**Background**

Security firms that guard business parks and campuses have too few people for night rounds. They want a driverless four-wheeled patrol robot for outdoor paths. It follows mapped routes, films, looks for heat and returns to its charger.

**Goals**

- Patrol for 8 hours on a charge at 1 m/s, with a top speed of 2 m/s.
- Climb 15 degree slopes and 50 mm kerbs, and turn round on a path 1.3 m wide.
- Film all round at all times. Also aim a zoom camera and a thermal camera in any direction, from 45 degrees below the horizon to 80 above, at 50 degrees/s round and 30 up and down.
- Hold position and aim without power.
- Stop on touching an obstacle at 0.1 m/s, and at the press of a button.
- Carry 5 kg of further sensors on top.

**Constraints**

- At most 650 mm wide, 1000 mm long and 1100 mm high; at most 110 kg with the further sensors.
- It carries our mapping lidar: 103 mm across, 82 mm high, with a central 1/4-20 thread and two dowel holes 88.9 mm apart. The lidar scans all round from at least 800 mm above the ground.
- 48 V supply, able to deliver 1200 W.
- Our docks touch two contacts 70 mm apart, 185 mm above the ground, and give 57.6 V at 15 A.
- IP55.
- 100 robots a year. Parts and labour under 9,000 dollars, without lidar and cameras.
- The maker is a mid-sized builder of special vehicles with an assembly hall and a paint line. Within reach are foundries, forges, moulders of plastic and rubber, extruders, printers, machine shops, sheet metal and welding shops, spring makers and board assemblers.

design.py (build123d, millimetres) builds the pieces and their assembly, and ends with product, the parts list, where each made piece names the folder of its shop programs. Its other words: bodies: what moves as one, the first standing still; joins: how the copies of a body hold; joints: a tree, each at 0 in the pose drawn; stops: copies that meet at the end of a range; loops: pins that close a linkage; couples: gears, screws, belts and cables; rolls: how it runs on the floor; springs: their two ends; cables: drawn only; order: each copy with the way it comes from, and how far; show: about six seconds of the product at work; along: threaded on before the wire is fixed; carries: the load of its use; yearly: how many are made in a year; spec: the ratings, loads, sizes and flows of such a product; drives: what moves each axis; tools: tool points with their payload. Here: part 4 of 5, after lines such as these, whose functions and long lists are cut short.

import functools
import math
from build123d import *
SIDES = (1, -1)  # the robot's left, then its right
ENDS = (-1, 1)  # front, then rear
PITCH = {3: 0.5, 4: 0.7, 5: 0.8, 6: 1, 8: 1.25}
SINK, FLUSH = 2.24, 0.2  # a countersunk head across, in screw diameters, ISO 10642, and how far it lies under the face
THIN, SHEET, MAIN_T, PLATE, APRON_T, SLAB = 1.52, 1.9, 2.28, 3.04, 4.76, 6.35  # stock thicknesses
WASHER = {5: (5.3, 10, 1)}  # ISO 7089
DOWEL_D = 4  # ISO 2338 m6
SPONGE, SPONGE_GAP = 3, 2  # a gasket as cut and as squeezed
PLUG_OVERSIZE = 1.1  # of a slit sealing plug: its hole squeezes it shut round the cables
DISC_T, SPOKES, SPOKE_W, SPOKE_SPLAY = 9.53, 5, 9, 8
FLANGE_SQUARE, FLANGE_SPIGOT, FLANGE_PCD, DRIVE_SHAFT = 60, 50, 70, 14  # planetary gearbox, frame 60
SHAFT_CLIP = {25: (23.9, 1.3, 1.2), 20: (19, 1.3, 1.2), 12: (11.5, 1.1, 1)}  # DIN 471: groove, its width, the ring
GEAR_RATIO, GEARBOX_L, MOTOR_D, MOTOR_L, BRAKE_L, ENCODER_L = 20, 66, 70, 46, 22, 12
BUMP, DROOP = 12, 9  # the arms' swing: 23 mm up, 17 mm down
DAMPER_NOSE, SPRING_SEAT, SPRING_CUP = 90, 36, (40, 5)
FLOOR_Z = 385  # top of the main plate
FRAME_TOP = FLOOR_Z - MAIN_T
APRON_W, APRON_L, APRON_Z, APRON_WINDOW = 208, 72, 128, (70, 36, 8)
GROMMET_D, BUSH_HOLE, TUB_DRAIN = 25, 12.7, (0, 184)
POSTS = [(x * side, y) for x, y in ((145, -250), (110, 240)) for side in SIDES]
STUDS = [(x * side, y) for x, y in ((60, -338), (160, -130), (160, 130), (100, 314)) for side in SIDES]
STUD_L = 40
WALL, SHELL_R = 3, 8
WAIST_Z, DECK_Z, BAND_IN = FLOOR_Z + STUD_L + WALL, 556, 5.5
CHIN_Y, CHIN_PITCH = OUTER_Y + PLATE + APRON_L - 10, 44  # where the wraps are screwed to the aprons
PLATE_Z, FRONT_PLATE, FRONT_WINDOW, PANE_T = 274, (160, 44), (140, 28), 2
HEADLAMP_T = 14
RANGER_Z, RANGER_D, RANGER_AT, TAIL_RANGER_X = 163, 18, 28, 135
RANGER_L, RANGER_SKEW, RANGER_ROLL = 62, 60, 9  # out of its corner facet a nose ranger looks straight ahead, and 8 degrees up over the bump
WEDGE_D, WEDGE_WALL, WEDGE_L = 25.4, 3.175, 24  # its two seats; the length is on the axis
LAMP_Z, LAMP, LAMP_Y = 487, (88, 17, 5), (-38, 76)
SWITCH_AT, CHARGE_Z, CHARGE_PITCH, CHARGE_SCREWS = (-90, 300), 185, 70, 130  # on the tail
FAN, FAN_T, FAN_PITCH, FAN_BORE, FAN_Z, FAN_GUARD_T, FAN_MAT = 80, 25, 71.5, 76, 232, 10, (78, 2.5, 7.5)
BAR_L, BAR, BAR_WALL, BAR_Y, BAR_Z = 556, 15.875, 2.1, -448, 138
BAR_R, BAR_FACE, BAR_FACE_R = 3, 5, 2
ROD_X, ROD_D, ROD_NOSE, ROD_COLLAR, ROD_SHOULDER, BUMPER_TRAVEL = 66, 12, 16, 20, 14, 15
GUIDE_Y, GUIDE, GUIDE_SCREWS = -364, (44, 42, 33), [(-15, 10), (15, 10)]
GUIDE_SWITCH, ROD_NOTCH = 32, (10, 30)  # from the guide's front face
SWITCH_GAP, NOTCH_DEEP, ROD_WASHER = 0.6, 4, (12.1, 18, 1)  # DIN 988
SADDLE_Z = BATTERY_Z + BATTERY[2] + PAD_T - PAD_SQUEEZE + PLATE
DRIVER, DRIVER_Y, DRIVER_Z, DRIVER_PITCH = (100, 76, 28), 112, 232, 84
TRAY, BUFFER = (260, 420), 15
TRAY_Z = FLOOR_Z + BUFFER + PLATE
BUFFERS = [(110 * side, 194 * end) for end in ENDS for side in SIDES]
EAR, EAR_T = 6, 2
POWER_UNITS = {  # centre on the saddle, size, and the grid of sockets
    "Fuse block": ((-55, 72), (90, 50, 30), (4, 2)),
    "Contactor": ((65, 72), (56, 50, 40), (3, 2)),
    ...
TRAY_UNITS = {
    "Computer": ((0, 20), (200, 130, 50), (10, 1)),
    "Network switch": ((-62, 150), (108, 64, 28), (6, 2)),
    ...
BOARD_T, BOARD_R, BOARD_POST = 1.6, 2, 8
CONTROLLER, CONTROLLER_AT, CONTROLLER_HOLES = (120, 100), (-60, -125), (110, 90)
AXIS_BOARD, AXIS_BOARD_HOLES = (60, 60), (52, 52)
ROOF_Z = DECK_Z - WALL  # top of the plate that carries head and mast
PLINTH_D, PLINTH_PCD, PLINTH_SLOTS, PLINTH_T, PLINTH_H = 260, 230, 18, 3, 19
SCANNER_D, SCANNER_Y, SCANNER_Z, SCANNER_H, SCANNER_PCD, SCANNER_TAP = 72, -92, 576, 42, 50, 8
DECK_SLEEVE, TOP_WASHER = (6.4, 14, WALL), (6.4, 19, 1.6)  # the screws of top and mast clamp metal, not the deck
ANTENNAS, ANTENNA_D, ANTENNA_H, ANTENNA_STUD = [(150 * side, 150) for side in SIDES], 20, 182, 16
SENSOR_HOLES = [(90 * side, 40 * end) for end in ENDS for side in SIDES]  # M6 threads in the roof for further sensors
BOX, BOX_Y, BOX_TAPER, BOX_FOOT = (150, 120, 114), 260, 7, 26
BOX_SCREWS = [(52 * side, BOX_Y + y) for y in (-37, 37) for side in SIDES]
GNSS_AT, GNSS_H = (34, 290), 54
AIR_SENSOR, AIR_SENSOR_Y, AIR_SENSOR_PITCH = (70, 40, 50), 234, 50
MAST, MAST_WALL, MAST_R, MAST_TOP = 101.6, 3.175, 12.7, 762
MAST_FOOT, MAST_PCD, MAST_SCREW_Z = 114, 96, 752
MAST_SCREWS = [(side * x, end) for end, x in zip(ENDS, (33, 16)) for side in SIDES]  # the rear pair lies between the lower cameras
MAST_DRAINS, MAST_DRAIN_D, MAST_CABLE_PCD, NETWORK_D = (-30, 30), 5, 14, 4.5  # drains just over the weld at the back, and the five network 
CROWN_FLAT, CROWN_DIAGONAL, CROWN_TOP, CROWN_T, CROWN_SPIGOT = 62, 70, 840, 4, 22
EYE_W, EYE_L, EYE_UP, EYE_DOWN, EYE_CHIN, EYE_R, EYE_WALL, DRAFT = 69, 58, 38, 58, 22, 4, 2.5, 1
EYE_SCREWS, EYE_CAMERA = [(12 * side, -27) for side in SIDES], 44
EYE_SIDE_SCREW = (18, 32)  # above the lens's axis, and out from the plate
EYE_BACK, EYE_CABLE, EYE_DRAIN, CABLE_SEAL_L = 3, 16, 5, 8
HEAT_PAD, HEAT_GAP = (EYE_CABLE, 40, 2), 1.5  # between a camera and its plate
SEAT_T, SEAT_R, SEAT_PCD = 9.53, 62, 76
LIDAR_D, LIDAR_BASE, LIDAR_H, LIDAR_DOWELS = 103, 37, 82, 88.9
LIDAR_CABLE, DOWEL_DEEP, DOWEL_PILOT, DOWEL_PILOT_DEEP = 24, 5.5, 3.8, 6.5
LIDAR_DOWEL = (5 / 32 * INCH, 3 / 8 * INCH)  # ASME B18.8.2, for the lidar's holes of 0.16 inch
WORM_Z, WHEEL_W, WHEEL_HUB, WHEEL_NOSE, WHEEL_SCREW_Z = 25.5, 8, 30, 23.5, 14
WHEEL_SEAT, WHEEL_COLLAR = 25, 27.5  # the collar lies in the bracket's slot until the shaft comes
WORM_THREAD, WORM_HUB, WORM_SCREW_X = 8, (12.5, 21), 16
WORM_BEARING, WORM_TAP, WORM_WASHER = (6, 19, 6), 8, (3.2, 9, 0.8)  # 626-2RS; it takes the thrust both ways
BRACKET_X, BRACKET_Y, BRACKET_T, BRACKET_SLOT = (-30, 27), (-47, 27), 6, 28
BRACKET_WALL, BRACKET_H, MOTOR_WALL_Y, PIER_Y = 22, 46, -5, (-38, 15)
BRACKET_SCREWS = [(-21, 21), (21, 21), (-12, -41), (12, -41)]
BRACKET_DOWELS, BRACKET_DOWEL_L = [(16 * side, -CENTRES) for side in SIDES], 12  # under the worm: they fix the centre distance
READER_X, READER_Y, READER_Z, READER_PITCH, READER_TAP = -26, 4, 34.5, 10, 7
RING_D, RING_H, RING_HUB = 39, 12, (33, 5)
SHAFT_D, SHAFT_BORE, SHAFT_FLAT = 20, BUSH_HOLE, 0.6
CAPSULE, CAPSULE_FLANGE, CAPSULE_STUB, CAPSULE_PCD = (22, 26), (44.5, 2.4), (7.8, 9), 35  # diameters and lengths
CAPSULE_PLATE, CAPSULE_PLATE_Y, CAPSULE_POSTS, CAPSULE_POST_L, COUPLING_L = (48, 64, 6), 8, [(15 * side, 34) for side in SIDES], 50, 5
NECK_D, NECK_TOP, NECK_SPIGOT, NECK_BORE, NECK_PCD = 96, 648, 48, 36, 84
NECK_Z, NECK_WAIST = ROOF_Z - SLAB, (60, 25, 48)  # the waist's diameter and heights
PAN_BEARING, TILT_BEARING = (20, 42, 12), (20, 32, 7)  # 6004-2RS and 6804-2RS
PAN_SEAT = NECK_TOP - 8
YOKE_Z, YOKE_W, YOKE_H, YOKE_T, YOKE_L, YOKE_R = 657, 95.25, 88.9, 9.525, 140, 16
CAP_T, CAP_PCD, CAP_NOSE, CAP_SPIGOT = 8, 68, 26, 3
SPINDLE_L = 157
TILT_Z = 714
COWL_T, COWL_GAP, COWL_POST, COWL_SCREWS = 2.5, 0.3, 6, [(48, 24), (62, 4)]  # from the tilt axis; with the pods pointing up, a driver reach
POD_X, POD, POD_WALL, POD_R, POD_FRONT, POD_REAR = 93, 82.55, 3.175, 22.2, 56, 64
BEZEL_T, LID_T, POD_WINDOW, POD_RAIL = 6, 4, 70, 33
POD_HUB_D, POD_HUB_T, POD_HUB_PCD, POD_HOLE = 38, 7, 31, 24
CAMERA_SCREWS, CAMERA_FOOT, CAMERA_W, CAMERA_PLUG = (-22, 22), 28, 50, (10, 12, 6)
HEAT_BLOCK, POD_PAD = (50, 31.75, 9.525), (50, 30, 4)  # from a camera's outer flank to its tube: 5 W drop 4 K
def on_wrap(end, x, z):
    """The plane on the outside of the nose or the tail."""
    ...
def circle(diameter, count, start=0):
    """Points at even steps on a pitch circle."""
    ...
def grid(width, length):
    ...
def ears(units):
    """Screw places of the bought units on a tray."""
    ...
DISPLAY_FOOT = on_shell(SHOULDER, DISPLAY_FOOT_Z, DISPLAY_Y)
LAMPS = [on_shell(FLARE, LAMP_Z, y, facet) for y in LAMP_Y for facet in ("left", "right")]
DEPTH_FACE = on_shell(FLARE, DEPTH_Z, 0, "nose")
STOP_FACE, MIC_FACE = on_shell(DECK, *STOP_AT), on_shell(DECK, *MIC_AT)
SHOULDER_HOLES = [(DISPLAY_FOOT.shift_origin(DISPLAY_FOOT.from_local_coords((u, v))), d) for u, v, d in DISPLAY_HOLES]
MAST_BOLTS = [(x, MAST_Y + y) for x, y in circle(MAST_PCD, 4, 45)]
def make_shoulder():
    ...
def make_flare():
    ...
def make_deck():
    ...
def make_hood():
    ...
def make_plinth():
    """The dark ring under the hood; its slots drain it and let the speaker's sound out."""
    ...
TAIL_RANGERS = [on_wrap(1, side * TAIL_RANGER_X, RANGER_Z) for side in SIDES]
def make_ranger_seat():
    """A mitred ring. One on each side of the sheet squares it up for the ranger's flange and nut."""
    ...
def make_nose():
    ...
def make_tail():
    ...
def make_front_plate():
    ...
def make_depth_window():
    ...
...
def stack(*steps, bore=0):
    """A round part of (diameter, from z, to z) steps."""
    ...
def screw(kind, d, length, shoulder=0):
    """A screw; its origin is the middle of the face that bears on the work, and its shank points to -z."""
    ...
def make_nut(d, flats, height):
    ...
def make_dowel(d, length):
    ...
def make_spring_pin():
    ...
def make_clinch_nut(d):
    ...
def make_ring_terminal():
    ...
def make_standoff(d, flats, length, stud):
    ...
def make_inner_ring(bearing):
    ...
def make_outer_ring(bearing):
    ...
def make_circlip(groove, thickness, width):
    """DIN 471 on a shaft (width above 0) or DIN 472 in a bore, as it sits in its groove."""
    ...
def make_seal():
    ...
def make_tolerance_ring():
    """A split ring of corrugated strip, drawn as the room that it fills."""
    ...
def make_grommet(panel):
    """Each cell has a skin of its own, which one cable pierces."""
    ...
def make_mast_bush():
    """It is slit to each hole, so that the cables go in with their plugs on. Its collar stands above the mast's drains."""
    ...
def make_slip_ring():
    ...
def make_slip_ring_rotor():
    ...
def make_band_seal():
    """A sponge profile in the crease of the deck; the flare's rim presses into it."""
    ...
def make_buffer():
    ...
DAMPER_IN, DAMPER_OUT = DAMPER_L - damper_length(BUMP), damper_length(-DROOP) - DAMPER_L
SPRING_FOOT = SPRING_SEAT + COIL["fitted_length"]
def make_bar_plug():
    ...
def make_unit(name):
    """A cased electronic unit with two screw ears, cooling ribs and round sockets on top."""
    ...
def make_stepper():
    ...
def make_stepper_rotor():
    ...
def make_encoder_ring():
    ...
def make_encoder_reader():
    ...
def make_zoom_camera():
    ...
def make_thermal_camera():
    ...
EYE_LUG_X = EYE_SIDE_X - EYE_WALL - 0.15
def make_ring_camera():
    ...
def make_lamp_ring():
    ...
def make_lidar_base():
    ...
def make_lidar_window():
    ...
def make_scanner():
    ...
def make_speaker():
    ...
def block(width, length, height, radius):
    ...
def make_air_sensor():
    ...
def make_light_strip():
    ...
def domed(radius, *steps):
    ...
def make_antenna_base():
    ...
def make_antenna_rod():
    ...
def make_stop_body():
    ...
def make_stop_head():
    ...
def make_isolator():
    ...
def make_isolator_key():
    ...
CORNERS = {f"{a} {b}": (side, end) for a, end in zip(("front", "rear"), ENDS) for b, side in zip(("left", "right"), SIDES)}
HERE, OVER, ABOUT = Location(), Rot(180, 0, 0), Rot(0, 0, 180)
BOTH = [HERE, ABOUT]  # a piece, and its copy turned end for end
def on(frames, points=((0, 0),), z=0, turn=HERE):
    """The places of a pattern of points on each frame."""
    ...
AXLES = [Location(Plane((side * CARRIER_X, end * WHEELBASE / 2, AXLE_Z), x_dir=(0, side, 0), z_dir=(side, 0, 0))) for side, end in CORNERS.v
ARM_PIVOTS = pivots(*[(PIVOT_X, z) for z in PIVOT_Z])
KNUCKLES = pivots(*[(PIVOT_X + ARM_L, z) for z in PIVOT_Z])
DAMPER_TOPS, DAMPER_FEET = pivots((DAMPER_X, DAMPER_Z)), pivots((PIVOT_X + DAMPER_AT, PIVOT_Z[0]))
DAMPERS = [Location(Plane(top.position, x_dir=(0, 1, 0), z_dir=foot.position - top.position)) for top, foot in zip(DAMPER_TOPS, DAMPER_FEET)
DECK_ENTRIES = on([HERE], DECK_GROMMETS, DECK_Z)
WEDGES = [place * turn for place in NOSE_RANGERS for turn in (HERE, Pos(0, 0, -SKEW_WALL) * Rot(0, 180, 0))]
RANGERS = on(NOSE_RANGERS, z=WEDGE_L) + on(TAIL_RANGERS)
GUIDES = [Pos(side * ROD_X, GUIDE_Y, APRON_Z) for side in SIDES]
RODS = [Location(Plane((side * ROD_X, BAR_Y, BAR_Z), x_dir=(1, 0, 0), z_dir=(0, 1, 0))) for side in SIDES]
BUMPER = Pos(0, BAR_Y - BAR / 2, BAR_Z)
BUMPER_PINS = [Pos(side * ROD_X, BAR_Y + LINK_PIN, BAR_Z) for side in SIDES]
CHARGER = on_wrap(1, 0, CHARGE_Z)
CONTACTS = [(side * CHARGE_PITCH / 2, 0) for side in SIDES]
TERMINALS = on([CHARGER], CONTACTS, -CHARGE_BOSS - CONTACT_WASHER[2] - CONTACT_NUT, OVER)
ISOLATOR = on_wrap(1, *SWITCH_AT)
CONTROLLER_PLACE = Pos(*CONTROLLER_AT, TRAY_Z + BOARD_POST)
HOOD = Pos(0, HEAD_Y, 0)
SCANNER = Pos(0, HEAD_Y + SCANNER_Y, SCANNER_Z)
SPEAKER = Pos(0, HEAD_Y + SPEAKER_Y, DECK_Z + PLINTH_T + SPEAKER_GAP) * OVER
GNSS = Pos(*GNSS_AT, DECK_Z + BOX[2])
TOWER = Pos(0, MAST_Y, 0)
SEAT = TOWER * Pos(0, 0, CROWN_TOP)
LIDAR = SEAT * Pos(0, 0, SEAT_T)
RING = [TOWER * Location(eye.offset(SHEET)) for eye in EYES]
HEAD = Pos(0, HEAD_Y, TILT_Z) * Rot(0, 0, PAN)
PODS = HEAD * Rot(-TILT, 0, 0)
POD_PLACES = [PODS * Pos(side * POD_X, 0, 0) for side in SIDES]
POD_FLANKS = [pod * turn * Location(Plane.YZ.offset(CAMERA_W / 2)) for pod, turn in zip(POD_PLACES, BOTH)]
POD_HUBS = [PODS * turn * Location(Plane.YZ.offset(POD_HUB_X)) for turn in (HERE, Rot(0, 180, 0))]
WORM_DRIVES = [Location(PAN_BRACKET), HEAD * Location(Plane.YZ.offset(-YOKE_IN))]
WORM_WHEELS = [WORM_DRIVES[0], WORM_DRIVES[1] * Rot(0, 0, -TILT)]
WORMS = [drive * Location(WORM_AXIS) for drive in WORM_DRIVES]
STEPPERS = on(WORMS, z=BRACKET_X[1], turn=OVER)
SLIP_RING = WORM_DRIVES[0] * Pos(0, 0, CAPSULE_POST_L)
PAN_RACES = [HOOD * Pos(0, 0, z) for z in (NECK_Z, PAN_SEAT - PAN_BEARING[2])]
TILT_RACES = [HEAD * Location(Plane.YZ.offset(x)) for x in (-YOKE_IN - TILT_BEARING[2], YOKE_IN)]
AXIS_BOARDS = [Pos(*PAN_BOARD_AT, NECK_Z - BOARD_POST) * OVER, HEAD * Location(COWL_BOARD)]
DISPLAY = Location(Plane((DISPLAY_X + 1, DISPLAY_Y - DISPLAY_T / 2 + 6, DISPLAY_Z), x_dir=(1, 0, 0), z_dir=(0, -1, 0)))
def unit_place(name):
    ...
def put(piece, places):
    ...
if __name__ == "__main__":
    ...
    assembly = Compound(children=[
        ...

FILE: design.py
        unit_place("Brake battery") * make_unit("Brake battery"),  # Brake battery-1
        unit_place("Converter 24 V") * make_unit("Converter 24 V"),  # Converter 24 V-1
        unit_place("Converter 12 V") * make_unit("Converter 12 V"),  # Converter 12 V-1
        *put(make_buffer(), on([HERE], BUFFERS, FLOOR_Z)),  # Tray buffer
        Pos(0, 0, TRAY_Z - PLATE) * make_tray(),  # Tray-1
        *put(make_clinch_nut(4), on([HERE], TRAY_NUTS, TRAY_Z - PLATE, OVER)),  # Tray nut
        *put(screw("cap", 4, 30), on([HERE], TRAY_FAN_SCREWS, TRAY_Z + FAN_T)),  # Tray fan screw
        *put(screw("button", 4, 8), on([HERE], BUFFERS, TRAY_Z)),  # Tray screw
        unit_place("Computer") * make_unit("Computer"),  # Computer-1
        unit_place("Network switch") * make_unit("Network switch"),  # Network switch-1
        unit_place("Router") * make_unit("Router"),  # Router-1
        unit_place("Recorder") * make_unit("Recorder"),  # Recorder-1
        unit_place("Inertial unit") * make_unit("Inertial unit"),  # Inertial unit-1
        *put(screw("button", 4, 8), on([HERE], ears(POWER_UNITS), SADDLE_Z + EAR_T)),  # Saddle unit screw
        *put(screw("button", 4, 8), on([HERE], ears(TRAY_UNITS), TRAY_Z + EAR_T)),  # Tray unit screw
        *put(make_standoff(3, 5.5, BOARD_POST, 6), on([HERE], TRAY_TAPS, TRAY_Z) + on([HERE], ROOF_TAPS[3], NECK_Z, OVER)),  # Board standoff
        CONTROLLER_PLACE * make_controller_board(),  # Controller board-1
        *put(make_axis_board(), AXIS_BOARDS),  # Axis board
        *put(screw("button", 3, 6), on([CONTROLLER_PLACE], grid(*CONTROLLER_HOLES), BOARD_T) + on(AXIS_BOARDS[:1], grid(*AXIS_BOARD_HOLES), BOARD_T)),  # Board screw
        *put(screw("pan", 2.9, 8), on(AXIS_BOARDS[1:], grid(*AXIS_BOARD_HOLES), BOARD_T)),  # Tilt board screw
        *put(make_bumper_guide(), GUIDES),  # Bumper guide
        *put(sleeve(*WASHER[5], 0), on(GUIDES, GUIDE_SCREWS, GUIDE[2])),  # Guide washer
        *put(screw("cap", 5, 40), on(GUIDES, GUIDE_SCREWS, GUIDE[2] + WASHER[5][2])),  # Guide screw
        *put(stack((8, 0, 30)), on(GUIDES, [(0, GUIDE_SWITCH)], BAR_Z - APRON_Z + ROD_D / 2 + SWITCH_GAP)),  # Bumper switch
        *put(make_nut(8, 13, 4), on(GUIDES, [(0, GUIDE_SWITCH)], GUIDE[2])),  # Switch nut
        *put(make_bumper_rod(), RODS),  # Bumper rod
        *put(make_bumper_spring(), on(RODS, z=ROD_SEAT)),  # Bumper spring
        *put(sleeve(*ROD_WASHER, 0), on(RODS, z=ROD_END)),  # Rod washer
        *put(make_circlip(SHAFT_CLIP[ROD_D][0], SHAFT_CLIP[ROD_D][2], 2.5), on(RODS, z=ROD_CLIP)),  # Rod circlip
        BUMPER * make_bumper_bar(),  # Bumper bar-1
        Pos(0, BAR_Y, BAR_Z - PLATE / 2) * make_bumper_link(),  # Bumper link-1
        *put(make_spring_pin(), BUMPER_PINS),  # Bumper pin
        BUMPER * Pos(0, -(BAR + BAR_FACE) / 2, 0) * make_bumper_face(),  # Bumper face-1

        *put(make_bar_plug(), [BUMPER * turn * Location(Plane.YZ.offset(BAR_L / 2)) for turn in BOTH]),  # Bar plug
        HERE * make_nose(),  # Nose-1
        HERE * make_tail(),  # Tail-1
        *put(screw("button", 5, 8), on([HERE], TAB_SCREWS, FRAME_TOP - THIN, OVER) + on([HERE], grid(CHIN_PITCH, 2 * CHIN_Y), APRON_Z - APRON_T - THIN, OVER)),  # Wrap screw
        Location(on_wrap(-1, 0, PLATE_Z)) * make_front_plate(),  # Front plate-1
        Location(on_wrap(-1, 0, PLATE_Z).offset(-THIN)) * OVER * block(FRONT_PLATE[0] - 6, FRONT_PLATE[1], HEADLAMP_T, 6),  # Headlamp-1
        *put(make_ranger_seat(), WEDGES),  # Ranger seat
        *put(stack((RANGER_D + 6, 0, 2), (RANGER_D, -RANGER_L, 0)), RANGERS),  # Ranger
        *put(make_nut(RANGER_D, 24, 4), on(WEDGES[1::2], z=WEDGE_L) + on(TAIL_RANGERS, z=-THIN, turn=OVER)),  # Ranger nut
        Location(CHARGER) * make_charge_block(),  # Charge block-1
        *put(screw("pan", 4.2, 13), on([CHARGER], [(side * CHARGE_SCREWS / 2, 0) for side in SIDES], -THIN, OVER)),  # Charge block screw
        *put(make_charge_contact(), on([CHARGER], CONTACTS, CHARGE_BLOCK[2] - 1)),  # Charge contact
        *put(sleeve(*CONTACT_WASHER, 0), on([CHARGER], CONTACTS, -CHARGE_BOSS, OVER)),  # Contact washer
        *put(make_nut(6, 10, CONTACT_NUT), on(TERMINALS, z=-CONTACT_NUT) + on(TERMINALS, z=TERMINAL_T)),  # Contact nut
        *put(make_ring_terminal(), TERMINALS),  # Ring terminal
        Location(ISOLATOR) * make_isolator(),  # Isolator-1
        Location(ISOLATOR) * make_isolator_key(),  # Isolator key-1
        Location(ISOLATOR) * make_nut(22, 27, 4),  # Isolator nut-1
        HERE * make_shoulder(),  # Shoulder-1
        HERE * make_display_case(),  # Display case-1
        DISPLAY * block(44, 46, 6, 4),  # Display-1
        Location(DISPLAY_FOOT.offset(-WALL - SHEET)) * make_display_plate(),  # Display plate-1
        *put(screw("pan", 3.5, 16), on([hole for hole, d in SHOULDER_HOLES[:2]], z=-WALL - SHEET, turn=OVER)),  # Display screw
        HERE * make_flare(),  # Flare-1
        HERE * make_band_seal(),  # Band seal-1
        *put(screw("button", 5, 12), on([HERE], STUDS, WAIST_Z + WALL)),  # Waist screw
        *put(block(*LAMP, 4), on(LAMPS[:2])),  # Blue lamp
        *put(block(*LAMP, 4), on(LAMPS[2:])),  # Red lamp
        Location(DEPTH_FACE) * make_depth_window(),  # Depth window-1
        Location(DEPTH_FACE.offset(-WALL)) * OVER * block(90, 25, 22, 10),  # Depth camera-1
        Pos(0, 0, NECK_Z) * make_roof(),  # Roof-1
        HERE * make_deck(),  # Deck-1
        *put(make_grommet(WALL), DECK_ENTRIES),  # Deck grommet
        *put(sleeve(*DECK_SLEEVE, 0), on([HERE], POSTS + MAST_BOLTS + SENSOR_HOLES, ROOF_Z)),  # Deck sleeve
        *put(sleeve(*TOP_WASHER, 0), on([HERE], POSTS + SENSOR_HOLES, DECK_Z)),  # Top washer
        *put(screw("button", 6, 20), on([HERE], POSTS, DECK_Z + TOP_WASHER[2])),  # Top screw
        *put(screw("button", 6, 12), on([HERE], SENSOR_HOLES, DECK_Z + TOP_WASHER[2])),  # Sensor hole screw
        HOOD * Pos(0, 0, DECK_Z) * make_neck_seal(),  # Neck seal-1
        HERE * make_light_strip(),  # Light strip-1
        Location(STOP_FACE) * make_stop_body(),  # Stop button-1
        Location(STOP_FACE) * make_stop_head(),  # Stop button head-1
        Location(MIC_FACE) * stack((11, 0, 1), (7.9, -12, 0)),  # Microphone-1
        *put(make_antenna_base(), on([HERE], ANTENNAS, DECK_Z)),  # Antenna base
        *put(make_antenna_rod(), on([HERE], ANTENNAS, DECK_Z)),  # Antenna rod
        *put(make_nut(16, 19, 4), on([STOP_FACE, *on([HERE], ANTENNAS, DECK_Z - SLAB), GNSS], z=-WALL, turn=OVER)),  # Panel nut
        HOOD * make_plinth(),  # Plinth-1
        *put(screw("pan", 4.2, 13), on([HOOD], circle(PLINTH_PCD, 4, 45), ROOF_Z, OVER) + on([HERE], BOX_SCREWS, ROOF_Z, OVER)),  # Fitting screw
        HOOD * make_hood(),  # Hood-1
        SCANNER * make_scanner(),  # Scanner-1
        *put(screw("cap", 3, 30), on([SCANNER], circle(SCANNER_PCD, 3, -90), ROOF_Z - SCANNER_Z, OVER)),  # Scanner screw
        SPEAKER * make_speaker(),  # Speaker-1
        Pos(0, BOX_Y, DECK_Z) * make_sensor_box(),  # Sensor box-1
        Pos(0, AIR_SENSOR_Y, DECK_Z) * make_air_sensor(),  # Air sensor-1
        *put(screw("button", 4, 10), on([HERE], [(side * AIR_SENSOR_PITCH / 2, AIR_SENSOR_Y) for side in SIDES], ROOF_Z, OVER)),  # Air sensor screw
        GNSS * stack((20, 0, GNSS_H - 22), (44, GNSS_H - 22, GNSS_H - 17), (16, -12, 0)),  # Satellite stem-1
        GNSS * domed(8, (50, GNSS_H - 17, GNSS_H)),  # Satellite dome-1
        TOWER * Pos(0, 0, DECK_Z) * make_mast_foot(),  # Mast foot-1
        TOWER * Pos(0, 0, DECK_Z + SLAB) * make_mast_tube(),  # Mast tube-1
        *put(screw("cap", 6, 16), on([HERE], MAST_BOLTS, DECK_Z + SLAB)),  # Mast screw
        TOWER * Pos(0, 0, DECK_Z + SLAB) * make_mast_bush(),  # Mast bush-1
        TOWER * Pos(0, 0, MAST_TOP - SPONGE) * make_mast_gasket(),  # Mast gasket-1
        TOWER * make_crown(),  # Crown-1
        *put(screw("pan", 4.2, 13), [TOWER * Location(Plane((x, end * MAST / 2, MAST_SCREW_Z), z_dir=(0, end, 0))) for x, end in MAST_SCREWS]),  # Crown screw
        *put(sleeve(NETWORK_D, EYE_CABLE * PLUG_OVERSIZE, CABLE_SEAL_L), on(RING, z=-SHEET, turn=OVER) + on([SEAT], [(0, LIDAR_CABLE)], 1)),  # Cable seal
        *put(make_camera_plate(), on(RING, z=-SHEET)),  # Camera plate
        *put(make_camera_housing(), RING),  # Camera housing
        *put(screw("pan", 3.5, 16), on(RING, EYE_SCREWS, EYE_BACK)),  # Housing screw
        *put(make_ring_camera(), RING),  # Ring camera
        *put(sleeve(*HEAT_PAD, 0), RING),  # Heat pad
        *put(make_lamp_ring(), on(RING, z=EYE_L - 3)),  # Lamp ring
        *put(screw("button", 3, 8), [eye * Location(side) for eye in RING for side in EYE_SIDES]),  # Ring camera screw
        SEAT * Pos(0, 0, -SPONGE_GAP) * make_seat_gasket(),  # Seat gasket-1
        SEAT * make_lidar_seat(),  # Lidar seat-1
        *put(screw("cap", 4, 12), on([SEAT], circle(SEAT_PCD, 4, 45), -CROWN_T, OVER)),  # Seat screw
        *put(make_dowel(*LIDAR_DOWEL), on([LIDAR], [(0, end * LIDAR_DOWELS / 2) for end in ENDS], -DOWEL_DEEP)),  # Lidar dowel
        LIDAR * make_lidar_base(),  # Lidar base-1
        LIDAR * make_lidar_window(),  # Lidar window-1
        SEAT * OVER * screw("cap", 6.35, 15.9),  # Lidar screw-1
        HOOD * Pos(0, 0, NECK_Z) * make_neck(),  # Neck-1
        *put(screw("cap", 5, 16), on([HERE], NECK_SCREWS, NECK_Z, OVER)),  # Neck screw
        *put(make_outer_ring(PAN_BEARING), PAN_RACES),  # Pan bearing outer
        *put(make_inner_ring(PAN_BEARING), PAN_RACES),  # Pan bearing inner
        HOOD * Pos(0, 0, NECK_TOP - 0.5) * OVER * make_seal(),  # Pan seal-1
        WORM_WHEELS[0] * make_pan_spindle(),  # Pan spindle-1
        *put(stack((17, 0, 1.5), (BUSH_HOLE + 0.1, -6, 0), bore=11.2), on(WORM_WHEELS[:1], z=-SPINDLE_TOP, turn=OVER) + on([SHOULDER_HOLES[2][0]], z=-WALL - SHEET, turn=OVER)),  # Cable bush
        *put(make_standoff(4, 7, CAPSULE_POST_L, 6), on(WORM_DRIVES[:1], CAPSULE_POSTS)),  # Slip ring standoff
        SLIP_RING * make_slip_ring_plate(),  # Slip ring plate-1
        *put(screw("button", 4, 8), on([SLIP_RING], CAPSULE_POSTS, PLATE)),  # Slip ring plate screw
        SLIP_RING * make_slip_ring(),  # Slip ring-1
        SLIP_RING * make_slip_ring_rotor(),  # Slip ring rotor-1
        *put(screw("button", 3, 6), on([SLIP_RING], circle(CAPSULE_PCD, 3, 90), -CAPSULE_FLANGE[1], OVER)),  # Slip ring screw
        WORM_DRIVES[0] * Pos(0, 0, SPINDLE_L - SPINDLE_TOP - COUPLING_L) * sleeve(CAPSULE_STUB[0] - 0.2, SHAFT_BORE + 0.2, COUPLING_L),  # Rotor coupling-1
        HEAD * Pos(0, 0, PAN_SEAT - TILT_Z) * make_pan_cap(),  # Pan cap-1
        *put(make_worm_bracket(), WORM_DRIVES),  # Worm bracket
        *put(screw("countersunk", 4, 12), on([HERE], PAN_BRACKET_SCREWS, ROOF_Z - FLUSH)),  # Pan bracket screw
        *put(screw("button", 4, 16), on(WORM_DRIVES[1:], BRACKET_SCREWS, -YOKE_T, OVER)),  # Tilt bracket screw
        *put(make_dowel(DOWEL_D, BRACKET_DOWEL_L), on(WORM_DRIVES, BRACKET_DOWELS, BRACKET_T - BRACKET_DOWEL_L)),  # Bracket dowel
        *put(make_outer_ring(WORM_BEARING), on(WORMS, z=WORM_SEAT)),  # Worm bearing outer
        *put(make_inner_ring(WORM_BEARING), on(WORMS, z=WORM_SEAT)),  # Worm bearing inner
        *put(make_worm(), WORMS),  # Worm
        *put(sleeve(*WORM_WASHER, 0), on(WORMS, z=WORM_SEAT, turn=OVER)),  # Worm washer
        *put(screw("button", 3, 6), on(WORMS, z=WORM_SEAT - WORM_WASHER[2], turn=OVER)),  # Worm end screw
        *put(screw("set", 3, 4), on([worm * Location(Plane.XZ.offset(2 + 4)) for worm in WORMS], [(0, WORM_SCREW_X)])),  # Worm set screw
        *put(make_stepper(), STEPPERS),  # Stepper
        *put(make_stepper_rotor(), STEPPERS),  # Stepper rotor
        *put(screw("cap", 3, 8), on(WORMS, MOTOR_SCREWS, BRACKET_WALL, OVER)),  # Stepper screw
        *put(make_wheel_hub(), WORM_WHEELS),  # Wheel hub
        *put(make_tolerance_ring(), on(WORM_WHEELS, z=PILOT_TOP)),  # Tolerance ring
        *put(make_worm_wheel(), WORM_WHEELS),  # Worm wheel
        WORM_WHEELS[0] * Location(Plane.ZX.offset(SHAFT_D / 2 - SHAFT_FLAT + 5)) * Pos(WHEEL_SCREW_Z, 0) * screw("set", 4, 5),  # Wheel set screw-1
        WORM_WHEELS[1] * Location(Plane.ZX.offset(SHAFT_D / 2 - SHAFT_FLAT + 16)) * Pos(WHEEL_SCREW_Z, 0) * screw("set", 4, 16),  # Tilt stop screw-1
        *put(make_encoder_ring(), on(WORM_WHEELS, z=WHEEL_HIGH)),  # Encoder ring
        *put(screw("set", 3, 4), on([wheel * Location(Plane.ZX.offset(WHEEL_JOURNAL / 2 + 4)) for wheel in WORM_WHEELS], [(WHEEL_HIGH + RING_HUB[1] / 2, 0)])),  # Ring set screw
        *put(make_encoder_reader(), on(WORM_DRIVES, [(READER_X, READER_Y)], READER_Z)),  # Encoder reader
        *put(screw("button", 3, 12), on(WORM_DRIVES, [(READER_X, READER_Y + end * READER_PITCH / 2) for end in ENDS], READER_Z + 7)),  # Reader screw
        HEAD * make_yoke(),  # Yoke-1
        *put(screw("countersunk", 5, 16), on([HEAD], circle(CAP_PCD, 4, 45), YOKE_Z + YOKE_T - TILT_Z)),  # Yoke screw
        *put(make_cowl(), [HEAD * turn for turn in BOTH]),  # Cowl
        *put(screw("pan", 2.9, 16), on([HEAD * turn * Location(Plane.YZ.offset(YOKE_W / 2)) for turn in BOTH], [(end * y, z) for end in ENDS for y, z in COWL_SCREWS])),  # Cowl screw
        *put(make_outer_ring(TILT_BEARING), TILT_RACES),  # Tilt bearing outer
        *put(make_inner_ring(TILT_BEARING), TILT_RACES),  # Tilt bearing inner
        PODS * Location(Plane.YZ) * make_tilt_shaft(),  # Tilt shaft-1
        *put(make_circlip(SHAFT_CLIP[SHAFT_D][0], SHAFT_CLIP[SHAFT_D][2], 2.3), [PODS * turn * Location(Plane.YZ.offset(TILT_CLIP_X)) for turn in BOTH]),  # Tilt circlip
        *put(make_pod_hub(), POD_HUBS),  # Pod hub
        *put(screw("button", 3, 10), on(POD_HUBS, circle(POD_HUB_PCD, 3, 180), -POD_WALL, OVER)),  # Pod hub screw
        *put(screw("set", 4, 8), on([hub * Location(Plane.YZ.offset(SHAFT_D / 2 - SHAFT_FLAT + 8)) for hub in POD_HUBS], [(0, POD_HUB_T / 2)])),  # Pod set screw
        *put(make_pod_tube(), [pod * turn for pod, turn in zip(POD_PLACES, (HERE, Rot(0, 180, 0)))]),  # Pod tube
        *put(make_pod_bezel(), POD_PLACES),  # Pod bezel
        *put(make_pod_lid(), POD_PLACES),  # Pod lid
        *put(make_pod_gasket(), [pod * Location(Plane.XZ.offset(y)) for pod in POD_PLACES for y in (POD_FRONT - SPONGE, -POD_REAR)]),  # Pod gasket
        *put(screw("pan", 3.5, 19), on([pod * Location(Plane.ZX.offset(POD_REAR + LID_T)) for pod in POD_PLACES], [(z, 0) for z in (-POD_RAIL, POD_RAIL)])),  # Lid screw
        POD_PLACES[0] * make_zoom_camera(),  # Zoom camera-1
        POD_PLACES[1] * make_thermal_camera(),  # Thermal camera-1
        *put(screw("cap", 3, 8), on(POD_PLACES, [(0, y) for y in CAMERA_SCREWS], -CAMERA_FOOT - 5, OVER)),  # Pod camera screw
        *put(make_heat_block(), POD_FLANKS),  # Heat block
        *put(block(*POD_PAD, 2), on(POD_FLANKS, z=HEAT_BLOCK[2])),  # Pod pad
        POD_PLACES[0] * Location(Plane.XZ.offset(POD_FRONT + BEZEL_T - 3)) * stack((POD_WINDOW, 0, 2)),  # Zoom window-1
        POD_PLACES[1] * Location(Plane.XZ.offset(POD_FRONT + BEZEL_T - 3)) * stack((POD_WINDOW, 0, 2)),  # Thermal window-1
    ])


# The product


def copies(name, count=1, index=0):
    """Names of the index-th run of that many copies of a piece."""
    return [f"{name}-{index * count + k + 1}" for k in range(count)]


def tapped(d, points, start, end, male=False, pitch=None):
    return [{"male": male, "d": d, "pitch": pitch or PITCH[d], "from": [x, y, start], "to": [x, y, end]} for x, y in points]


def stem(d, pitch, start, end, male=True):
    return tapped(d, [(0, 0)], start, end, male, pitch)


def bought(name, finish, material, grams, threads=None):
    return {"bought": name, "finish": finish, "material": material, "grams": grams, **({"threads": threads} if threads else {})}


STEEL, ALUMINIUM, SHEET_ALUMINIUM = "mild steel S235", "aluminium 6061-T6", "aluminium 5052-H32"
BLACK, WHITE, DARK, NYLON = "#17171a paint", "#eceef2 paint", "#2b2c31 paint", "#202124 plastic"
MADE = {
    **dict.fromkeys(("Tub", "Cradle", "Inner bulkhead", "Outer bulkhead", "Keel", "Apron", "Main plate"), (STEEL, BLACK)),
    **dict.fromkeys(("Bumper bar", "Bumper link"), ("structural steel S355", BLACK)),
    "Saddle": (SHEET_ALUMINIUM, "aluminium"),
    **dict.fromkeys(("Post", "Roof", "Eye spacer", "Bearing spacer", "Worm bracket", "Pod hub", "Lidar seat"), (ALUMINIUM, "aluminium")),
    **dict.fromkeys(("Arm", "Carrier", "Rim", "Neck", "Pan cap"), (ALUMINIUM, "#1e1e21 paint")),
    **dict.fromkeys(("Mast foot", "Mast tube", "Yoke", "Pod tube"), (ALUMINIUM, DARK)),
    **dict.fromkeys(("Nose", "Tail", "Side cover"), (SHEET_ALUMINIUM, BLACK)),
    **dict.fromkeys(("Tray", "Display plate"), (SHEET_ALUMINIUM, "aluminium")),
    "Camera plate": (SHEET_ALUMINIUM, DARK),
    "Spoked disc": (ALUMINIUM, "#74767c paint"),
    **dict.fromkeys(("Shoulder", "Flare"), ("ABS", BLACK)),
    **dict.fromkeys(("Deck", "Hood"), ("ABS", WHITE)),
    **dict.fromkeys(("Camera housing", "Sensor box"), ("ASA", NYLON)),
    "Plinth": ("PETG", NYLON),
    **dict.fromkeys(("Crown", "Display case", "Charge block"), ("PA12", NYLON)),
    **dict.fromkeys(("Cowl", "Pod bezel", "Pod lid"), ("PA12", DARK)),
    "Front plate": ("acrylic", "#8f90a3 plastic"),
    "Depth window": ("acrylic", "#3c3c42 plastic"),
    "Hub shaft": ("alloy steel 42CrMo4", "nickel"),
    "Worm": ("steel C45", "steel"),
    "Worm wheel": ("phosphor bronze", "bronze"),
    **dict.fromkeys(("Pan spindle", "Tilt shaft"), ("stainless steel 303", "stainless steel")),
    "Bumper rod": ("alloy steel 42CrMo4", "nickel"),
    "Bumper guide": ("acetal (POM)", "white plastic"),
    "Bumper face": ("rubber EPDM", "black rubber"),
    "Charge contact": ("brass C360", "nickel"),
    "Damper spring": ("spring steel", "#b3261e paint"),
    "Bumper spring": ("stainless steel 304", "stainless steel"),
    "Filter": ("foam", "#3a3a3a plastic"),
    **dict.fromkeys(("Neck seal", "Pod gasket"), ("foam", "#1b1b1d plastic")),
    "Battery pad": ("rubber EPDM", "black rubber"),
    **dict.fromkeys(("Controller board", "Axis board"), ("FR4", "green")),
    **dict.fromkeys(("Pivot sleeve", "Wheel hub"), ("stainless steel 303", "stainless steel")),
    **dict.fromkeys(("Mast gasket", "Seat gasket"), ("foam", "#1b1b1d plastic")),
    "Ranger seat": (ALUMINIUM, BLACK),
    "Heat block": (ALUMINIUM, "aluminium"),
    "Slip ring plate": (SHEET_ALUMINIUM, "aluminium"),
    "Inner spacer": (ALUMINIUM, "aluminium"),
}
STANDARD = {
    "Post screw": "ISO4762 M6x16", "Gearbox screw": "ISO4762 M5x30", "Guide screw": "ISO4762 M5x40", "Mast screw": "ISO4762 M6x16",
    "Seat screw": "ISO4762 M4x12", "Stepper screw": "ISO4762 M3x8", "Pod camera screw": "ISO4762 M3x8",
    "Neck screw": "ISO4762 M5x16", "Scanner screw": "ISO4762 M3x30",
    "Rim screw": "ISO7380 M4x18", "Wheel screw": "ISO7380 M6x16", "Driver screw": "ISO7380 M4x8", "Tray screw": "ISO7380 M4x8", "Fan screw": "ISO4762 M4x40",
    "Cover screw": "ISO7380 M4x8", "Saddle screw": "ISO7380 M4x8", "Saddle unit screw": "ISO7380 M4x8",
    "Tray unit screw": "ISO7380 M4x8", "Board screw": "ISO7380 M3x6", "Wrap screw": "ISO7380 M5x8",
    "Waist screw": "ISO7380 M5x12", "Top screw": "ISO7380 M6x20", "Sensor hole screw": "ISO7380 M6x12", "Air sensor screw": "ISO7380 M4x10", "Tilt bracket screw": "ISO7380 M4x16",
    "Reader screw": "ISO7380 M3x12", "Pod hub screw": "ISO7380 M3x10", "Worm end screw": "ISO7380 M3x6", "Ring camera screw": "ISO7380 M3x8",
    "Slip ring screw": "ISO7380 M3x6", "Slip ring plate screw": "ISO7380 M4x8", "Tray fan screw": "ISO4762 M4x30", "Tilt stop screw": "ISO4026 M4x16",
    "Yoke screw": "ISO10642 M5x16", "Pan bracket screw": "ISO10642 M4x12",
    "Worm set screw": "ISO4026 M3x4", "Ring set screw": "ISO4026 M3x4", "Wheel set screw": "ISO4026 M4x5", "Pod set screw": "ISO4026 M4x8",
    "Tilt board screw": "TAPPING 2.9x8", "Cowl screw": "TAPPING 2.9x16",
    "Display screw": "TAPPING 3.5x16", "Housing screw": "TAPPING 3.5x16",
    "Lid screw": "TAPPING 3.5x19", "Charge block screw": "TAPPING 4.2x13", "Fitting screw": "TAPPING 4.2x13", "Crown screw": "TAPPING 4.2x13",
    "Bracket dowel": "ISO2338 4x12", "Contact nut": "ISO4032 M6", "Switch nut": "ISO4035 M8x1", "Guide washer": "ISO7089 M5",
    **dict.fromkeys(("Tub nut", "Buffer nut", "Saddle nut", "Tray nut"), "CLINCH M4"), "Main plate nut": "CLINCH M5",
    **{f"{use} bearing {ring}": f"BEARING {size}" for use, size in (("Hub", 6005), ("Pan", 6004), ("Tilt", 6804), ("Worm", 626)) for ring in ("inner", "outer")},
}
GEARMOTOR = "planetary gearbox 20 to 1 with brushless motor 48 V 250 W 3000 rpm, spring brake 1.5 N m and 1024-line encoder, IP65"
DAMPER = "oil damper 135 mm eye to eye, with bump buffer, slotted spring cup and stainless eye reducers"
STEPPER = "hybrid stepper 42 x 34 with a keyed socket, 1.8 degrees, 1 A, 0.26 N m"
TYRE = "low-profile pneumatic tyre 290 x 66 with inner tube and valve, for an 8 inch split rim, 60 kg"
GROMMET = "push-in cable entry M25 with four membrane cells, TPE, IP65"
CAPSULE_UNIT = "capsule slip ring 22 mm with flange, 12 circuits of 2 A: two 100 Mbit links with PoE, 24 V and CAN"
LIP_SEAL = "rotary shaft seal 30 x 47 x 7, type AS, nbr"
RING_CAMERA = "1080p network camera 44 mm with infrared lamp ring, PoE 3 W, IP66"
LIDAR_UNIT = "16-line lidar 103 mm, 360 degrees, PoE 9 W, IP67"
ANTENNA = "rod antenna 4G and Wi-Fi, 20 x 182, M16 bulkhead"
SATELLITE = "satellite receiver with antenna on a stem, M16 bulkhead"
STOP = "emergency stop button 16 mm, 28 mm head, twist release, 2 NC"
KEY_SWITCH = "battery isolator key switch 60 V 50 A, on, off and a third position with an auxiliary contact, 22 mm panel hole"
FAN_GUARD = "two-part guard 80 x 80 x 10 with a filter mat, IP55"
AXIAL_FAN = "sealed fan 80 x 25 with closed corners, IP55, 24 V 2.4 W"
BOUGHT = {
    "Gearbox case": bought(GEARMOTOR, "aluminium", "steel", 720, tapped(5, circle(FLANGE_PCD, 4, 45), 0, -10)),
    "Gearbox output": bought(GEARMOTOR, "ground steel", "steel", 430),
    "Motor stator": bought(GEARMOTOR, "black paint", "laminated steel", 760),
    "Motor rotor": bought(GEARMOTOR, "steel", "steel", 300),
    "Motor brake": bought(GEARMOTOR, "zinc steel", "steel", 300),
    "Motor encoder": bought(GEARMOTOR, "black plastic", "pbt", 40),
    "Damper body": bought(DAMPER, "black paint", "aluminium", 130),
    "Damper rod": bought(DAMPER, "chrome", "steel", 75),
    "Spring cup": bought(DAMPER, "black paint", "aluminium", 13),
    "Eye reducer": bought(DAMPER, "stainless steel", "stainless steel 303", 17),
    "Frame pin": bought("stainless socket cap screw ISO 4762 M8 x 110, A2-70", "stainless steel", "stainless steel 304", 50, stem(8, 1.25, -82, -110)),
    "Pin nut": bought("square weld nut DIN 928 M8", BLACK, "mild steel", 7, stem(8, 1.25, 0, 6.5, False)),
    "Fork pin": bought("stainless shoulder screw ISO 7379 10 x 60, M8", "stainless steel", "stainless steel 303", 50, stem(8, 1.25, -60, -73)),
    "Lidar dowel": bought("dowel pin ASME B18.8.2, 5/32 x 3/8 inch", "steel", "steel", 0.9),
    "Arm bush": bought("flanged plain bush 12 x 14 x 10, flange 20, plastic", "dark grey plastic", "filled pa6 with solid lubricant", 0.8),
    "Carrier bush": bought("flanged plain bush 10 x 12 x 10, flange 18, plastic", "dark grey plastic", "filled pa6 with solid lubricant", 0.7),
    "Bore circlip": {**bought("bore circlip DIN 472 47 x 1.75, groove 49.5 x 1.85", "blackened spring steel", "spring steel", 6.5), "flexible": True},
    "Hub circlip": {**bought("shaft circlip DIN 471 25 x 1.2, groove 23.9 x 1.3", "blackened spring steel", "spring steel", 1.8), "flexible": True},
    "Rod circlip": {**bought("shaft circlip DIN 471 12 x 1, groove 11.5 x 1.1", "blackened spring steel", "spring steel", 0.5), "flexible": True},
    "Tilt circlip": {**bought("stainless shaft circlip DIN 471 20 x 1.2, groove 19 x 1.3", "stainless steel", "stainless spring steel 301", 1.3), "flexible": True},
    "Tolerance ring": bought("tolerance ring 25 x 27 x 6, slips at 6 N m", "stainless steel", "stainless spring steel 301", 1),
    "Rod washer": bought("stainless shim ring DIN 988 12 x 18 x 1", "stainless steel", "stainless steel 304", 1.1),
    "Contact washer": bought("large washer ISO 7093 M6, 6.4 x 18 x 1.6", "brass", "brass", 3),
    "Worm washer": bought("large washer ISO 7093 M3, 3.2 x 9 x 0.8", "zinc steel", "steel", 0.35),
    "Top washer": bought("sealing washer 6.4 x 19 x 1.6 with a bonded EPDM rim", "stainless steel", "stainless steel 304", 2.5),
    "Deck sleeve": bought("spacer ring 6.4 x 14 x 3", "aluminium", "aluminium", 1),
    "Bumper pin": bought("zinc-flake coated spring pin 4 x 16, slotted, ISO 8752", "zinc steel", "spring steel", 0.93),
    "Ring terminal": bought("ring terminal M6 for 2.5 mm2", "tin", "copper", 2.5),
    "Rim seal": bought("EPDM sponge wedge profile 7 x 11, self-adhesive", "black rubber", "foam", 45),
    "Band seal": bought("EPDM sponge wedge profile 11 x 18, self-adhesive", "black rubber", "foam", 70),
    "Heat pad": bought("soft thermal pad 40 x 2 with a 16 mm hole, 3 W/mK, self-adhesive", "grey rubber", "silicone", 5),
    "Pod pad": bought("graphite-faced thermal pad 50 x 30 x 4 for sliding contact, 3 W/mK, self-adhesive", "grey rubber", "silicone", 14),
    "Mast bush": bought("slit sealing plug for a 30 mm hole and five cables of 4.5, EPDM", "black rubber", "rubber", 14),
    "Cable seal": bought("slit sealing plug for a 16 mm hole and one cable of 4.5, EPDM", "black rubber", "rubber", 1.8),
    "Drain valve": bought("push-in duckbill drain valve for a 12.7 mm hole, EPDM", "black rubber", "rubber", 1.2),
    "Rotor coupling": bought("rubber sleeve 7.6 x 12.9 x 5", "black rubber", "rubber", 0.5),
    "Slip ring": bought(CAPSULE_UNIT, "black plastic", "pbt", 22),
    "Slip ring rotor": bought(CAPSULE_UNIT, "dark grey plastic", "pbt", 12),
    "Hub seal": bought(LIP_SEAL, "black rubber", "rubber", 16),
    "Pan seal": bought(LIP_SEAL, "black rubber", "rubber", 16),
    "Tyre": bought(TYRE, "#2a2a2d rubber", "rubber", 700),
    "Inner tube": bought(TYRE, "black rubber", "rubber", 120),
    "Valve": bought(TYRE, "black rubber", "rubber", 6),
    "Hub plug": bought("hole plug 20 mm", "chrome", "pa6", 4),
    "Bar plug": bought("square tube plug 16 mm", "black plastic", "ldpe", 2),
    **dict.fromkeys(("Grommet", "Floor grommet", "Deck grommet"), bought(GROMMET, "black rubber", "rubber", 4.5)),
    "Cable bush": bought("nylon cable bush for a 12.7 mm hole", "black plastic", "pa6", 0.4),
    "Shell standoff": bought("brass hexagon spacer M5 x 40 with an 8 mm stud", "brass", "brass", 18, stem(5, 0.8, 0, -8) + stem(5, 0.8, STUD_L, STUD_L - 10, False)),
    "Board standoff": bought(
        "brass hexagon spacer M3 x 8 with a 6 mm stud", "brass", "brass", 1.7, stem(3, 0.5, 0, -6) + stem(3, 0.5, BOARD_POST, BOARD_POST - 6, False),
    ),
    "Slip ring standoff": bought(
        "brass hexagon spacer M4 x 50 with a 6 mm stud", "brass", "brass", 17, stem(4, 0.7, 0, -6) + stem(4, 0.7, CAPSULE_POST_L, CAPSULE_POST_L - 8, False),
    ),
    "Tray buffer": bought(
        "rubber buffer 15 x 15, M4 stud and M4 bush", "black rubber", "rubber with steel ends", 7,
        stem(4, 0.7, 0, -10) + stem(4, 0.7, BUFFER, BUFFER - 6, False),
    ),
    "Battery": bought("lithium iron phosphate battery 48 V 45 Ah, 16 cells, 60 A, with protection board, thermistor and CAN", "#27508f paint", "steel case", 22500),
    "Brake battery": bought("buffer battery 24 V 1.5 Ah, lithium iron phosphate, with charger, fuse, protection board and thermistor", "#27508f paint", "pc", 400),
    "Motor driver": bought(
        "brushless motor driver 48 V 15 A, CAN, with safe torque off, safe direction and an economising brake switch", "#24306b paint", "aluminium", 300,
        tapped(4, [(side * DRIVER_PITCH / 2, 0) for side in SIDES], 0, 8),
    ),
    "Fuse block": bought(
        "fuse and distribution block 60 V: slow main fuse 40 A, two resettable outlets 7.5 A, charge inlet with resettable 20 A, relay and blocking diode",
        "black plastic", "pbt", 210,
    ),
    "Contactor": bought("contactor 48 V 60 A, coil 24 V, with precharge, mirror contact and four resettable outlets 15 A", "grey plastic", "pbt", 260),
    "Safety relay": bought("configurable two-channel safety relay 24 V, with force-guided contacts", "yellow plastic", "pa6", 260),
    "Converter 24 V": bought("dc converter 48 V to 24 V 8 A, current limited", "aluminium", "aluminium", 320),
    "Converter 12 V": bought("dc converter 48 V to 12 V 10 A, current limited", "aluminium", "aluminium", 290),

    "Computer": bought("fanless industrial computer 12 V 35 W, with a built-in audio amplifier for 4 ohm", "#55585e paint", "aluminium", 1500),
    "Network switch": bought("12-port PoE network switch 12 V 50 W", "#2c4f7c paint", "steel case", 280),
    "Router": bought("4G and Wi-Fi router, PoE 5 W", "#303236 paint", "aluminium", 190),
    "Recorder": bought("network video recorder, PoE 6 W", "#303236 paint", "aluminium", 240),
    "Inertial unit": bought("nine-axis inertial unit, USB", "orange paint", "aluminium", 45),
    "Fan frame": bought(AXIAL_FAN, "black plastic", "pbt", 44),
    "Fan rotor": bought(AXIAL_FAN, "dark grey plastic", "pbt", 30),
    "Fan guard": bought(FAN_GUARD, "black plastic", "pa6", 20),
    "Fan mat": bought(FAN_GUARD, "#3a3a3a plastic", "open-cell foam", 1),
    "Bumper switch": bought("inductive proximity switch M8 x 30, flush, range 1.5 mm, surely off at 3 mm, 24 V, two-channel, closed on metal", "nickel", "brass", 12, stem(8, 1, 0, 30)),
    "Headlamp": bought("LED lamp bar 24 V 6 W, self-adhesive rim", "white plastic", "aluminium", 150),
    "Ranger": bought("ultrasonic range sensor M18 x 64, 0.15 to 2 m, 24 V, IP67", "#55565c plastic", "pbt", 28, stem(RANGER_D, 1, 0, -RANGER_L)),
    "Ranger nut": bought("panel nut M18 x 1", "black plastic", "pa6", 1.2, stem(RANGER_D, 1, 0, 4, False)),
    "Isolator": bought(KEY_SWITCH, "black plastic", "pa6", 70, stem(22, 1.5, -THIN, 10)),
    "Isolator key": bought(KEY_SWITCH, "red plastic", "pa6", 4),
    "Isolator nut": bought("panel nut M22 x 1.5", "nickel", "brass", 8, stem(22, 1.5, 0, 4, False)),
    "Panel nut": bought("panel nut M16 x 1", "nickel", "brass", 4, stem(16, 1, 0, 4, False)),
    "Display": bought("backlit status display 44 x 46, USB, self-adhesive", "#8fe6d2 plastic", "glass", 20),
    "Blue lamp": bought("LED strobe lamp blue 24 V 2 W, 88 x 17, self-adhesive", "#8fb6ff plastic", "pc", 12),
    "Red lamp": bought("LED strobe lamp red 24 V 2 W, 88 x 17, self-adhesive", "#ff6f86 plastic", "pc", 12),
    "Light strip": bought("silicone LED strip blue 24 V 6 W, 10 x 3, self-adhesive", "#35c2ff plastic", "silicone", 26),
    "Depth camera": bought("stereo depth camera 90 x 25, USB", "aluminium", "aluminium", 72),
    "Stop button": bought(STOP, "yellow plastic", "pa6", 10, stem(16, 1, 0, -10)),
    "Stop button head": bought(STOP, "#b5231b plastic", "pa6", 6),
    "Microphone": bought("sealed panel microphone 8 mm", "grey plastic", "pa6", 2),
    "Speaker": bought("weatherproof loudspeaker 57 x 17 with a closed back, 4 ohm, 3 W", "black plastic", "steel", 50),
    "Antenna base": bought(ANTENNA, "nickel", "brass", 60, stem(16, 1, 0, -ANTENNA_STUD)),
    "Antenna rod": bought(ANTENNA, "#55565e plastic", "glass fibre", 35),
    "Satellite stem": bought(SATELLITE, "#1b2140 plastic", "asa", 40, stem(16, 1, 0, -12)),
    "Satellite dome": bought(SATELLITE, "white plastic", "asa", 35),
    "Scanner": bought("2D laser scanner 72 mm, USB", "#15161c plastic", "abs", 190, tapped(3, circle(SCANNER_PCD, 3, -90), 0, SCANNER_TAP)),
    "Air sensor": bought(
        "smoke, temperature and humidity sensor, USB", "white plastic", "abs", 90, tapped(4, [(side * AIR_SENSOR_PITCH / 2, 0) for side in SIDES], 0, 8),
    ),
    "Ring camera": bought(
        RING_CAMERA, "black plastic", "aluminium", 110,
        [{"male": False, "d": 3, "pitch": PITCH[3], "from": [side * EYE_LUG_X, *EYE_SIDE_SCREW], "to": [side * (EYE_LUG_X - 7), *EYE_SIDE_SCREW]} for side in SIDES],
    ),
    "Lamp ring": bought(RING_CAMERA, "#8b8d92 plastic", "pc", 5),
    "Lidar base": bought(LIDAR_UNIT, "aluminium", "aluminium", 430, stem(6.35, 1.27, 0, 9, False)),
    "Lidar window": bought(LIDAR_UNIT, "#1c1f2e plastic", "pc", 400),
    "Lidar screw": bought("socket cap screw 1/4-20 x 5/8", "stainless steel", "stainless steel 304", 6, stem(6.35, 1.27, 0, -15.9)),
    "Stepper": bought(STEPPER, "black paint", "laminated steel", 170, tapped(3, MOTOR_SCREWS, 0, -4.5)),
    "Stepper rotor": bought(STEPPER, "ground steel", "steel", 50),
    "Encoder ring": bought(
        "magnetic encoder ring 39, bore 25, absolute", "stainless steel", "stainless steel 430", 52,
        [{"male": False, "d": 3, "pitch": PITCH[3], "from": [0, RING_HUB[0] / 2, RING_HUB[1] / 2], "to": [0, WHEEL_SEAT / 2, RING_HUB[1] / 2]}],
    ),
    "Encoder reader": bought("magnetic encoder reader 5 V, absolute 16 bit", "black plastic", "pbt", 4),
    "Zoom camera": bought(
        "network zoom camera block 4.6 to 110 mm, PoE 5 W, case to 65 C", "black paint", "aluminium", 270,
        tapped(3, [(0, y) for y in CAMERA_SCREWS], -CAMERA_FOOT - 0.5, 5.5 - CAMERA_FOOT),
    ),
    "Thermal camera": bought(
        "network thermal camera core, 7 mm lens, PoE 3 W", "black paint", "aluminium", 190,
        tapped(3, [(0, y) for y in CAMERA_SCREWS], -CAMERA_FOOT - 0.5, 5.5 - CAMERA_FOOT),
    ),
    "Zoom window": bought("coated glass window 70 x 2", "#24262f plastic", "glass", 19),
    "Thermal window": bought("germanium window 70 x 2", "#292a30 plastic", "germanium", 41),
}

BODIES, JOINTS, LOOPS, STOPS, COUPLES, SPRINGS, DRIVES, JOINS = {"frame": ["Tub-1"]}, [], [], [], [], [], [], []


def joint(name, kind, on_body, moves, place, axis, **more):
    JOINTS.append({"name": name, "type": kind, "on": on_body, "moves": moves, "at": list(place.position), "axis": list(axis), **more})


def toward(place, way=(0, 0, 1)):
    """A direction of a frame, in the robot's coordinates."""
    return list((place * Pos(*way)).position - place.position)


def spot(place, *at):
    return tuple((place * Pos(*at or (0, 0, 0))).position)


def join(how, names, others):
    JOINS.extend([name, other, how] for name, other in zip(names, others if isinstance(others, list) else [others] * len(names)))


for k, (corner, (side, end)) in enumerate(CORNERS.items()):
    one = lambda name: f"{name}-{k + 1}"
    lower, upper = copies("Arm", 2, k)
    swing = (0, -side, 0)
    BODIES |= {
        f"{corner} lower arm": [lower, *copies("Arm bush", 2, 2 * k), f"Fork pin-{2 * k + 1}", f"Fork pin-{9 + k}"],
        f"{corner} upper arm": [upper, *copies("Arm bush", 2, 2 * k + 1), f"Fork pin-{2 * k + 2}"],
        f"{corner} carrier": [
            *map(one, ("Carrier", "Bearing spacer", "Bore circlip", "Hub seal", "Gearbox case", "Motor stator", "Motor brake", "Motor encoder")),
            *copies("Hub bearing outer", 2, k), *copies("Carrier bush", 4, k), *copies("Gearbox screw", 4, k),
        ],
        f"{corner} wheel": [
            *map(one, ("Hub shaft", "Inner spacer", "Hub circlip", "Gearbox output", "Rim", "Valve", "Tyre", "Inner tube", "Spoked disc", "Hub plug")),
            *copies("Hub bearing inner", 2, k), *copies("Rim screw", SPOKES, k), *copies("Wheel screw", SPOKES, k),
        ],
        f"{corner} rotor": [one("Motor rotor")],
        f"{corner} damper": [one("Damper body"), one("Damper spring")],
        f"{corner} damper rod": [one("Damper rod"), one("Spring cup"), *copies("Eye reducer", 2, k)],
    }
    joint(f"{corner} suspension", "hinge", "frame", f"{corner} lower arm", ARM_PIVOTS[2 * k], swing, range=[-DROOP, BUMP])
    joint(f"{corner} upper arm", "hinge", "frame", f"{corner} upper arm", ARM_PIVOTS[2 * k + 1], swing, range=[-DROOP, BUMP])
    joint(f"{corner} knuckle", "hinge", f"{corner} lower arm", f"{corner} carrier", KNUCKLES[2 * k], swing, range=[-BUMP, DROOP])
    joint(f"{corner} damper eye", "hinge", "frame", f"{corner} damper", DAMPER_TOPS[k], swing)  # it rocks by 1.4 degrees, forth and back in one stroke, and has no range here
    joint(f"{corner} damper stroke", "slide", f"{corner} damper", f"{corner} damper rod", DAMPERS[k], toward(DAMPERS[k]), range=[-DAMPER_IN, DAMPER_OUT])
    joint(f"{corner} wheel", "hinge", f"{corner} carrier", f"{corner} wheel", AXLES[k], (1, 0, 0))
    joint(f"{corner} rotor", "hinge", f"{corner} carrier", f"{corner} rotor", AXLES[k], (1, 0, 0))
    LOOPS += [
        {"between": [f"{corner} upper arm", f"{corner} carrier"], "at": spot(KNUCKLES[2 * k + 1], 0, 0, 0), "axis": swing},
        {"between": [f"{corner} damper rod", f"{corner} lower arm"], "at": spot(DAMPER_FEET[k], 0, 0, 0), "axis": swing},
    ]
    STOPS += [
        {"joint": j["name"], "at": at, "between": [one("Damper rod"), one("Damper body")]}
        for j in JOINTS if j["name"].startswith(corner) for at in j.get("range", ())
    ]
    COUPLES.append(
        {"follows": f"{corner} rotor", "drive": f"{corner} wheel", "ratio": GEAR_RATIO, "between": [one("Motor rotor"), one("Gearbox output")], "unit": True}
    )
    SPRINGS.append(
        {
            "copy": one("Damper spring"), "from": [f"{corner} damper", spot(DAMPERS[k], 0, 0, SPRING_SEAT)],
            "to": [f"{corner} damper rod", spot(DAMPERS[k], 0, 0, SPRING_FOOT)],
        }
    )
    # 0.8 N m x 20 x 0.9 = 14 N m; 3000 rpm / 20 = 150 rpm, or 2.3 m/s. A slope of 15 degrees takes 9 N m, and the brake holds 30.
    # A turn on the spot on dry paving takes 0.8 x 243 N x 500 / 686 x 0.145 m = 21 N m for some seconds; at a tenth of the time, the mean is 7 N m.
    DRIVES.append({"joint": f"{corner} wheel", "by": [one("Motor stator"), one("Motor rotor")], "rated": 14, "peak": 30, "speed": 900, "brake": True})
    join("press", copies("Arm bush", 4, k), [lower, lower, upper, upper])
    join("press", [*copies("Carrier bush", 4, k), *copies("Hub bearing outer", 2, k), one("Hub seal")], one("Carrier"))
    join("press", [*copies("Hub bearing inner", 2, k), one("Hub plug")], one("Hub shaft"))
    join("press", copies("Eye reducer", 2, k), one("Damper rod"))
    join("glue", [one("Valve")], one("Inner tube"))  # vulcanised in by the tube's maker
    join("press", [one("Tyre")], one("Rim"))  # soaped, the beads slide on with a light grip; the tube's air wedges them against the flanges
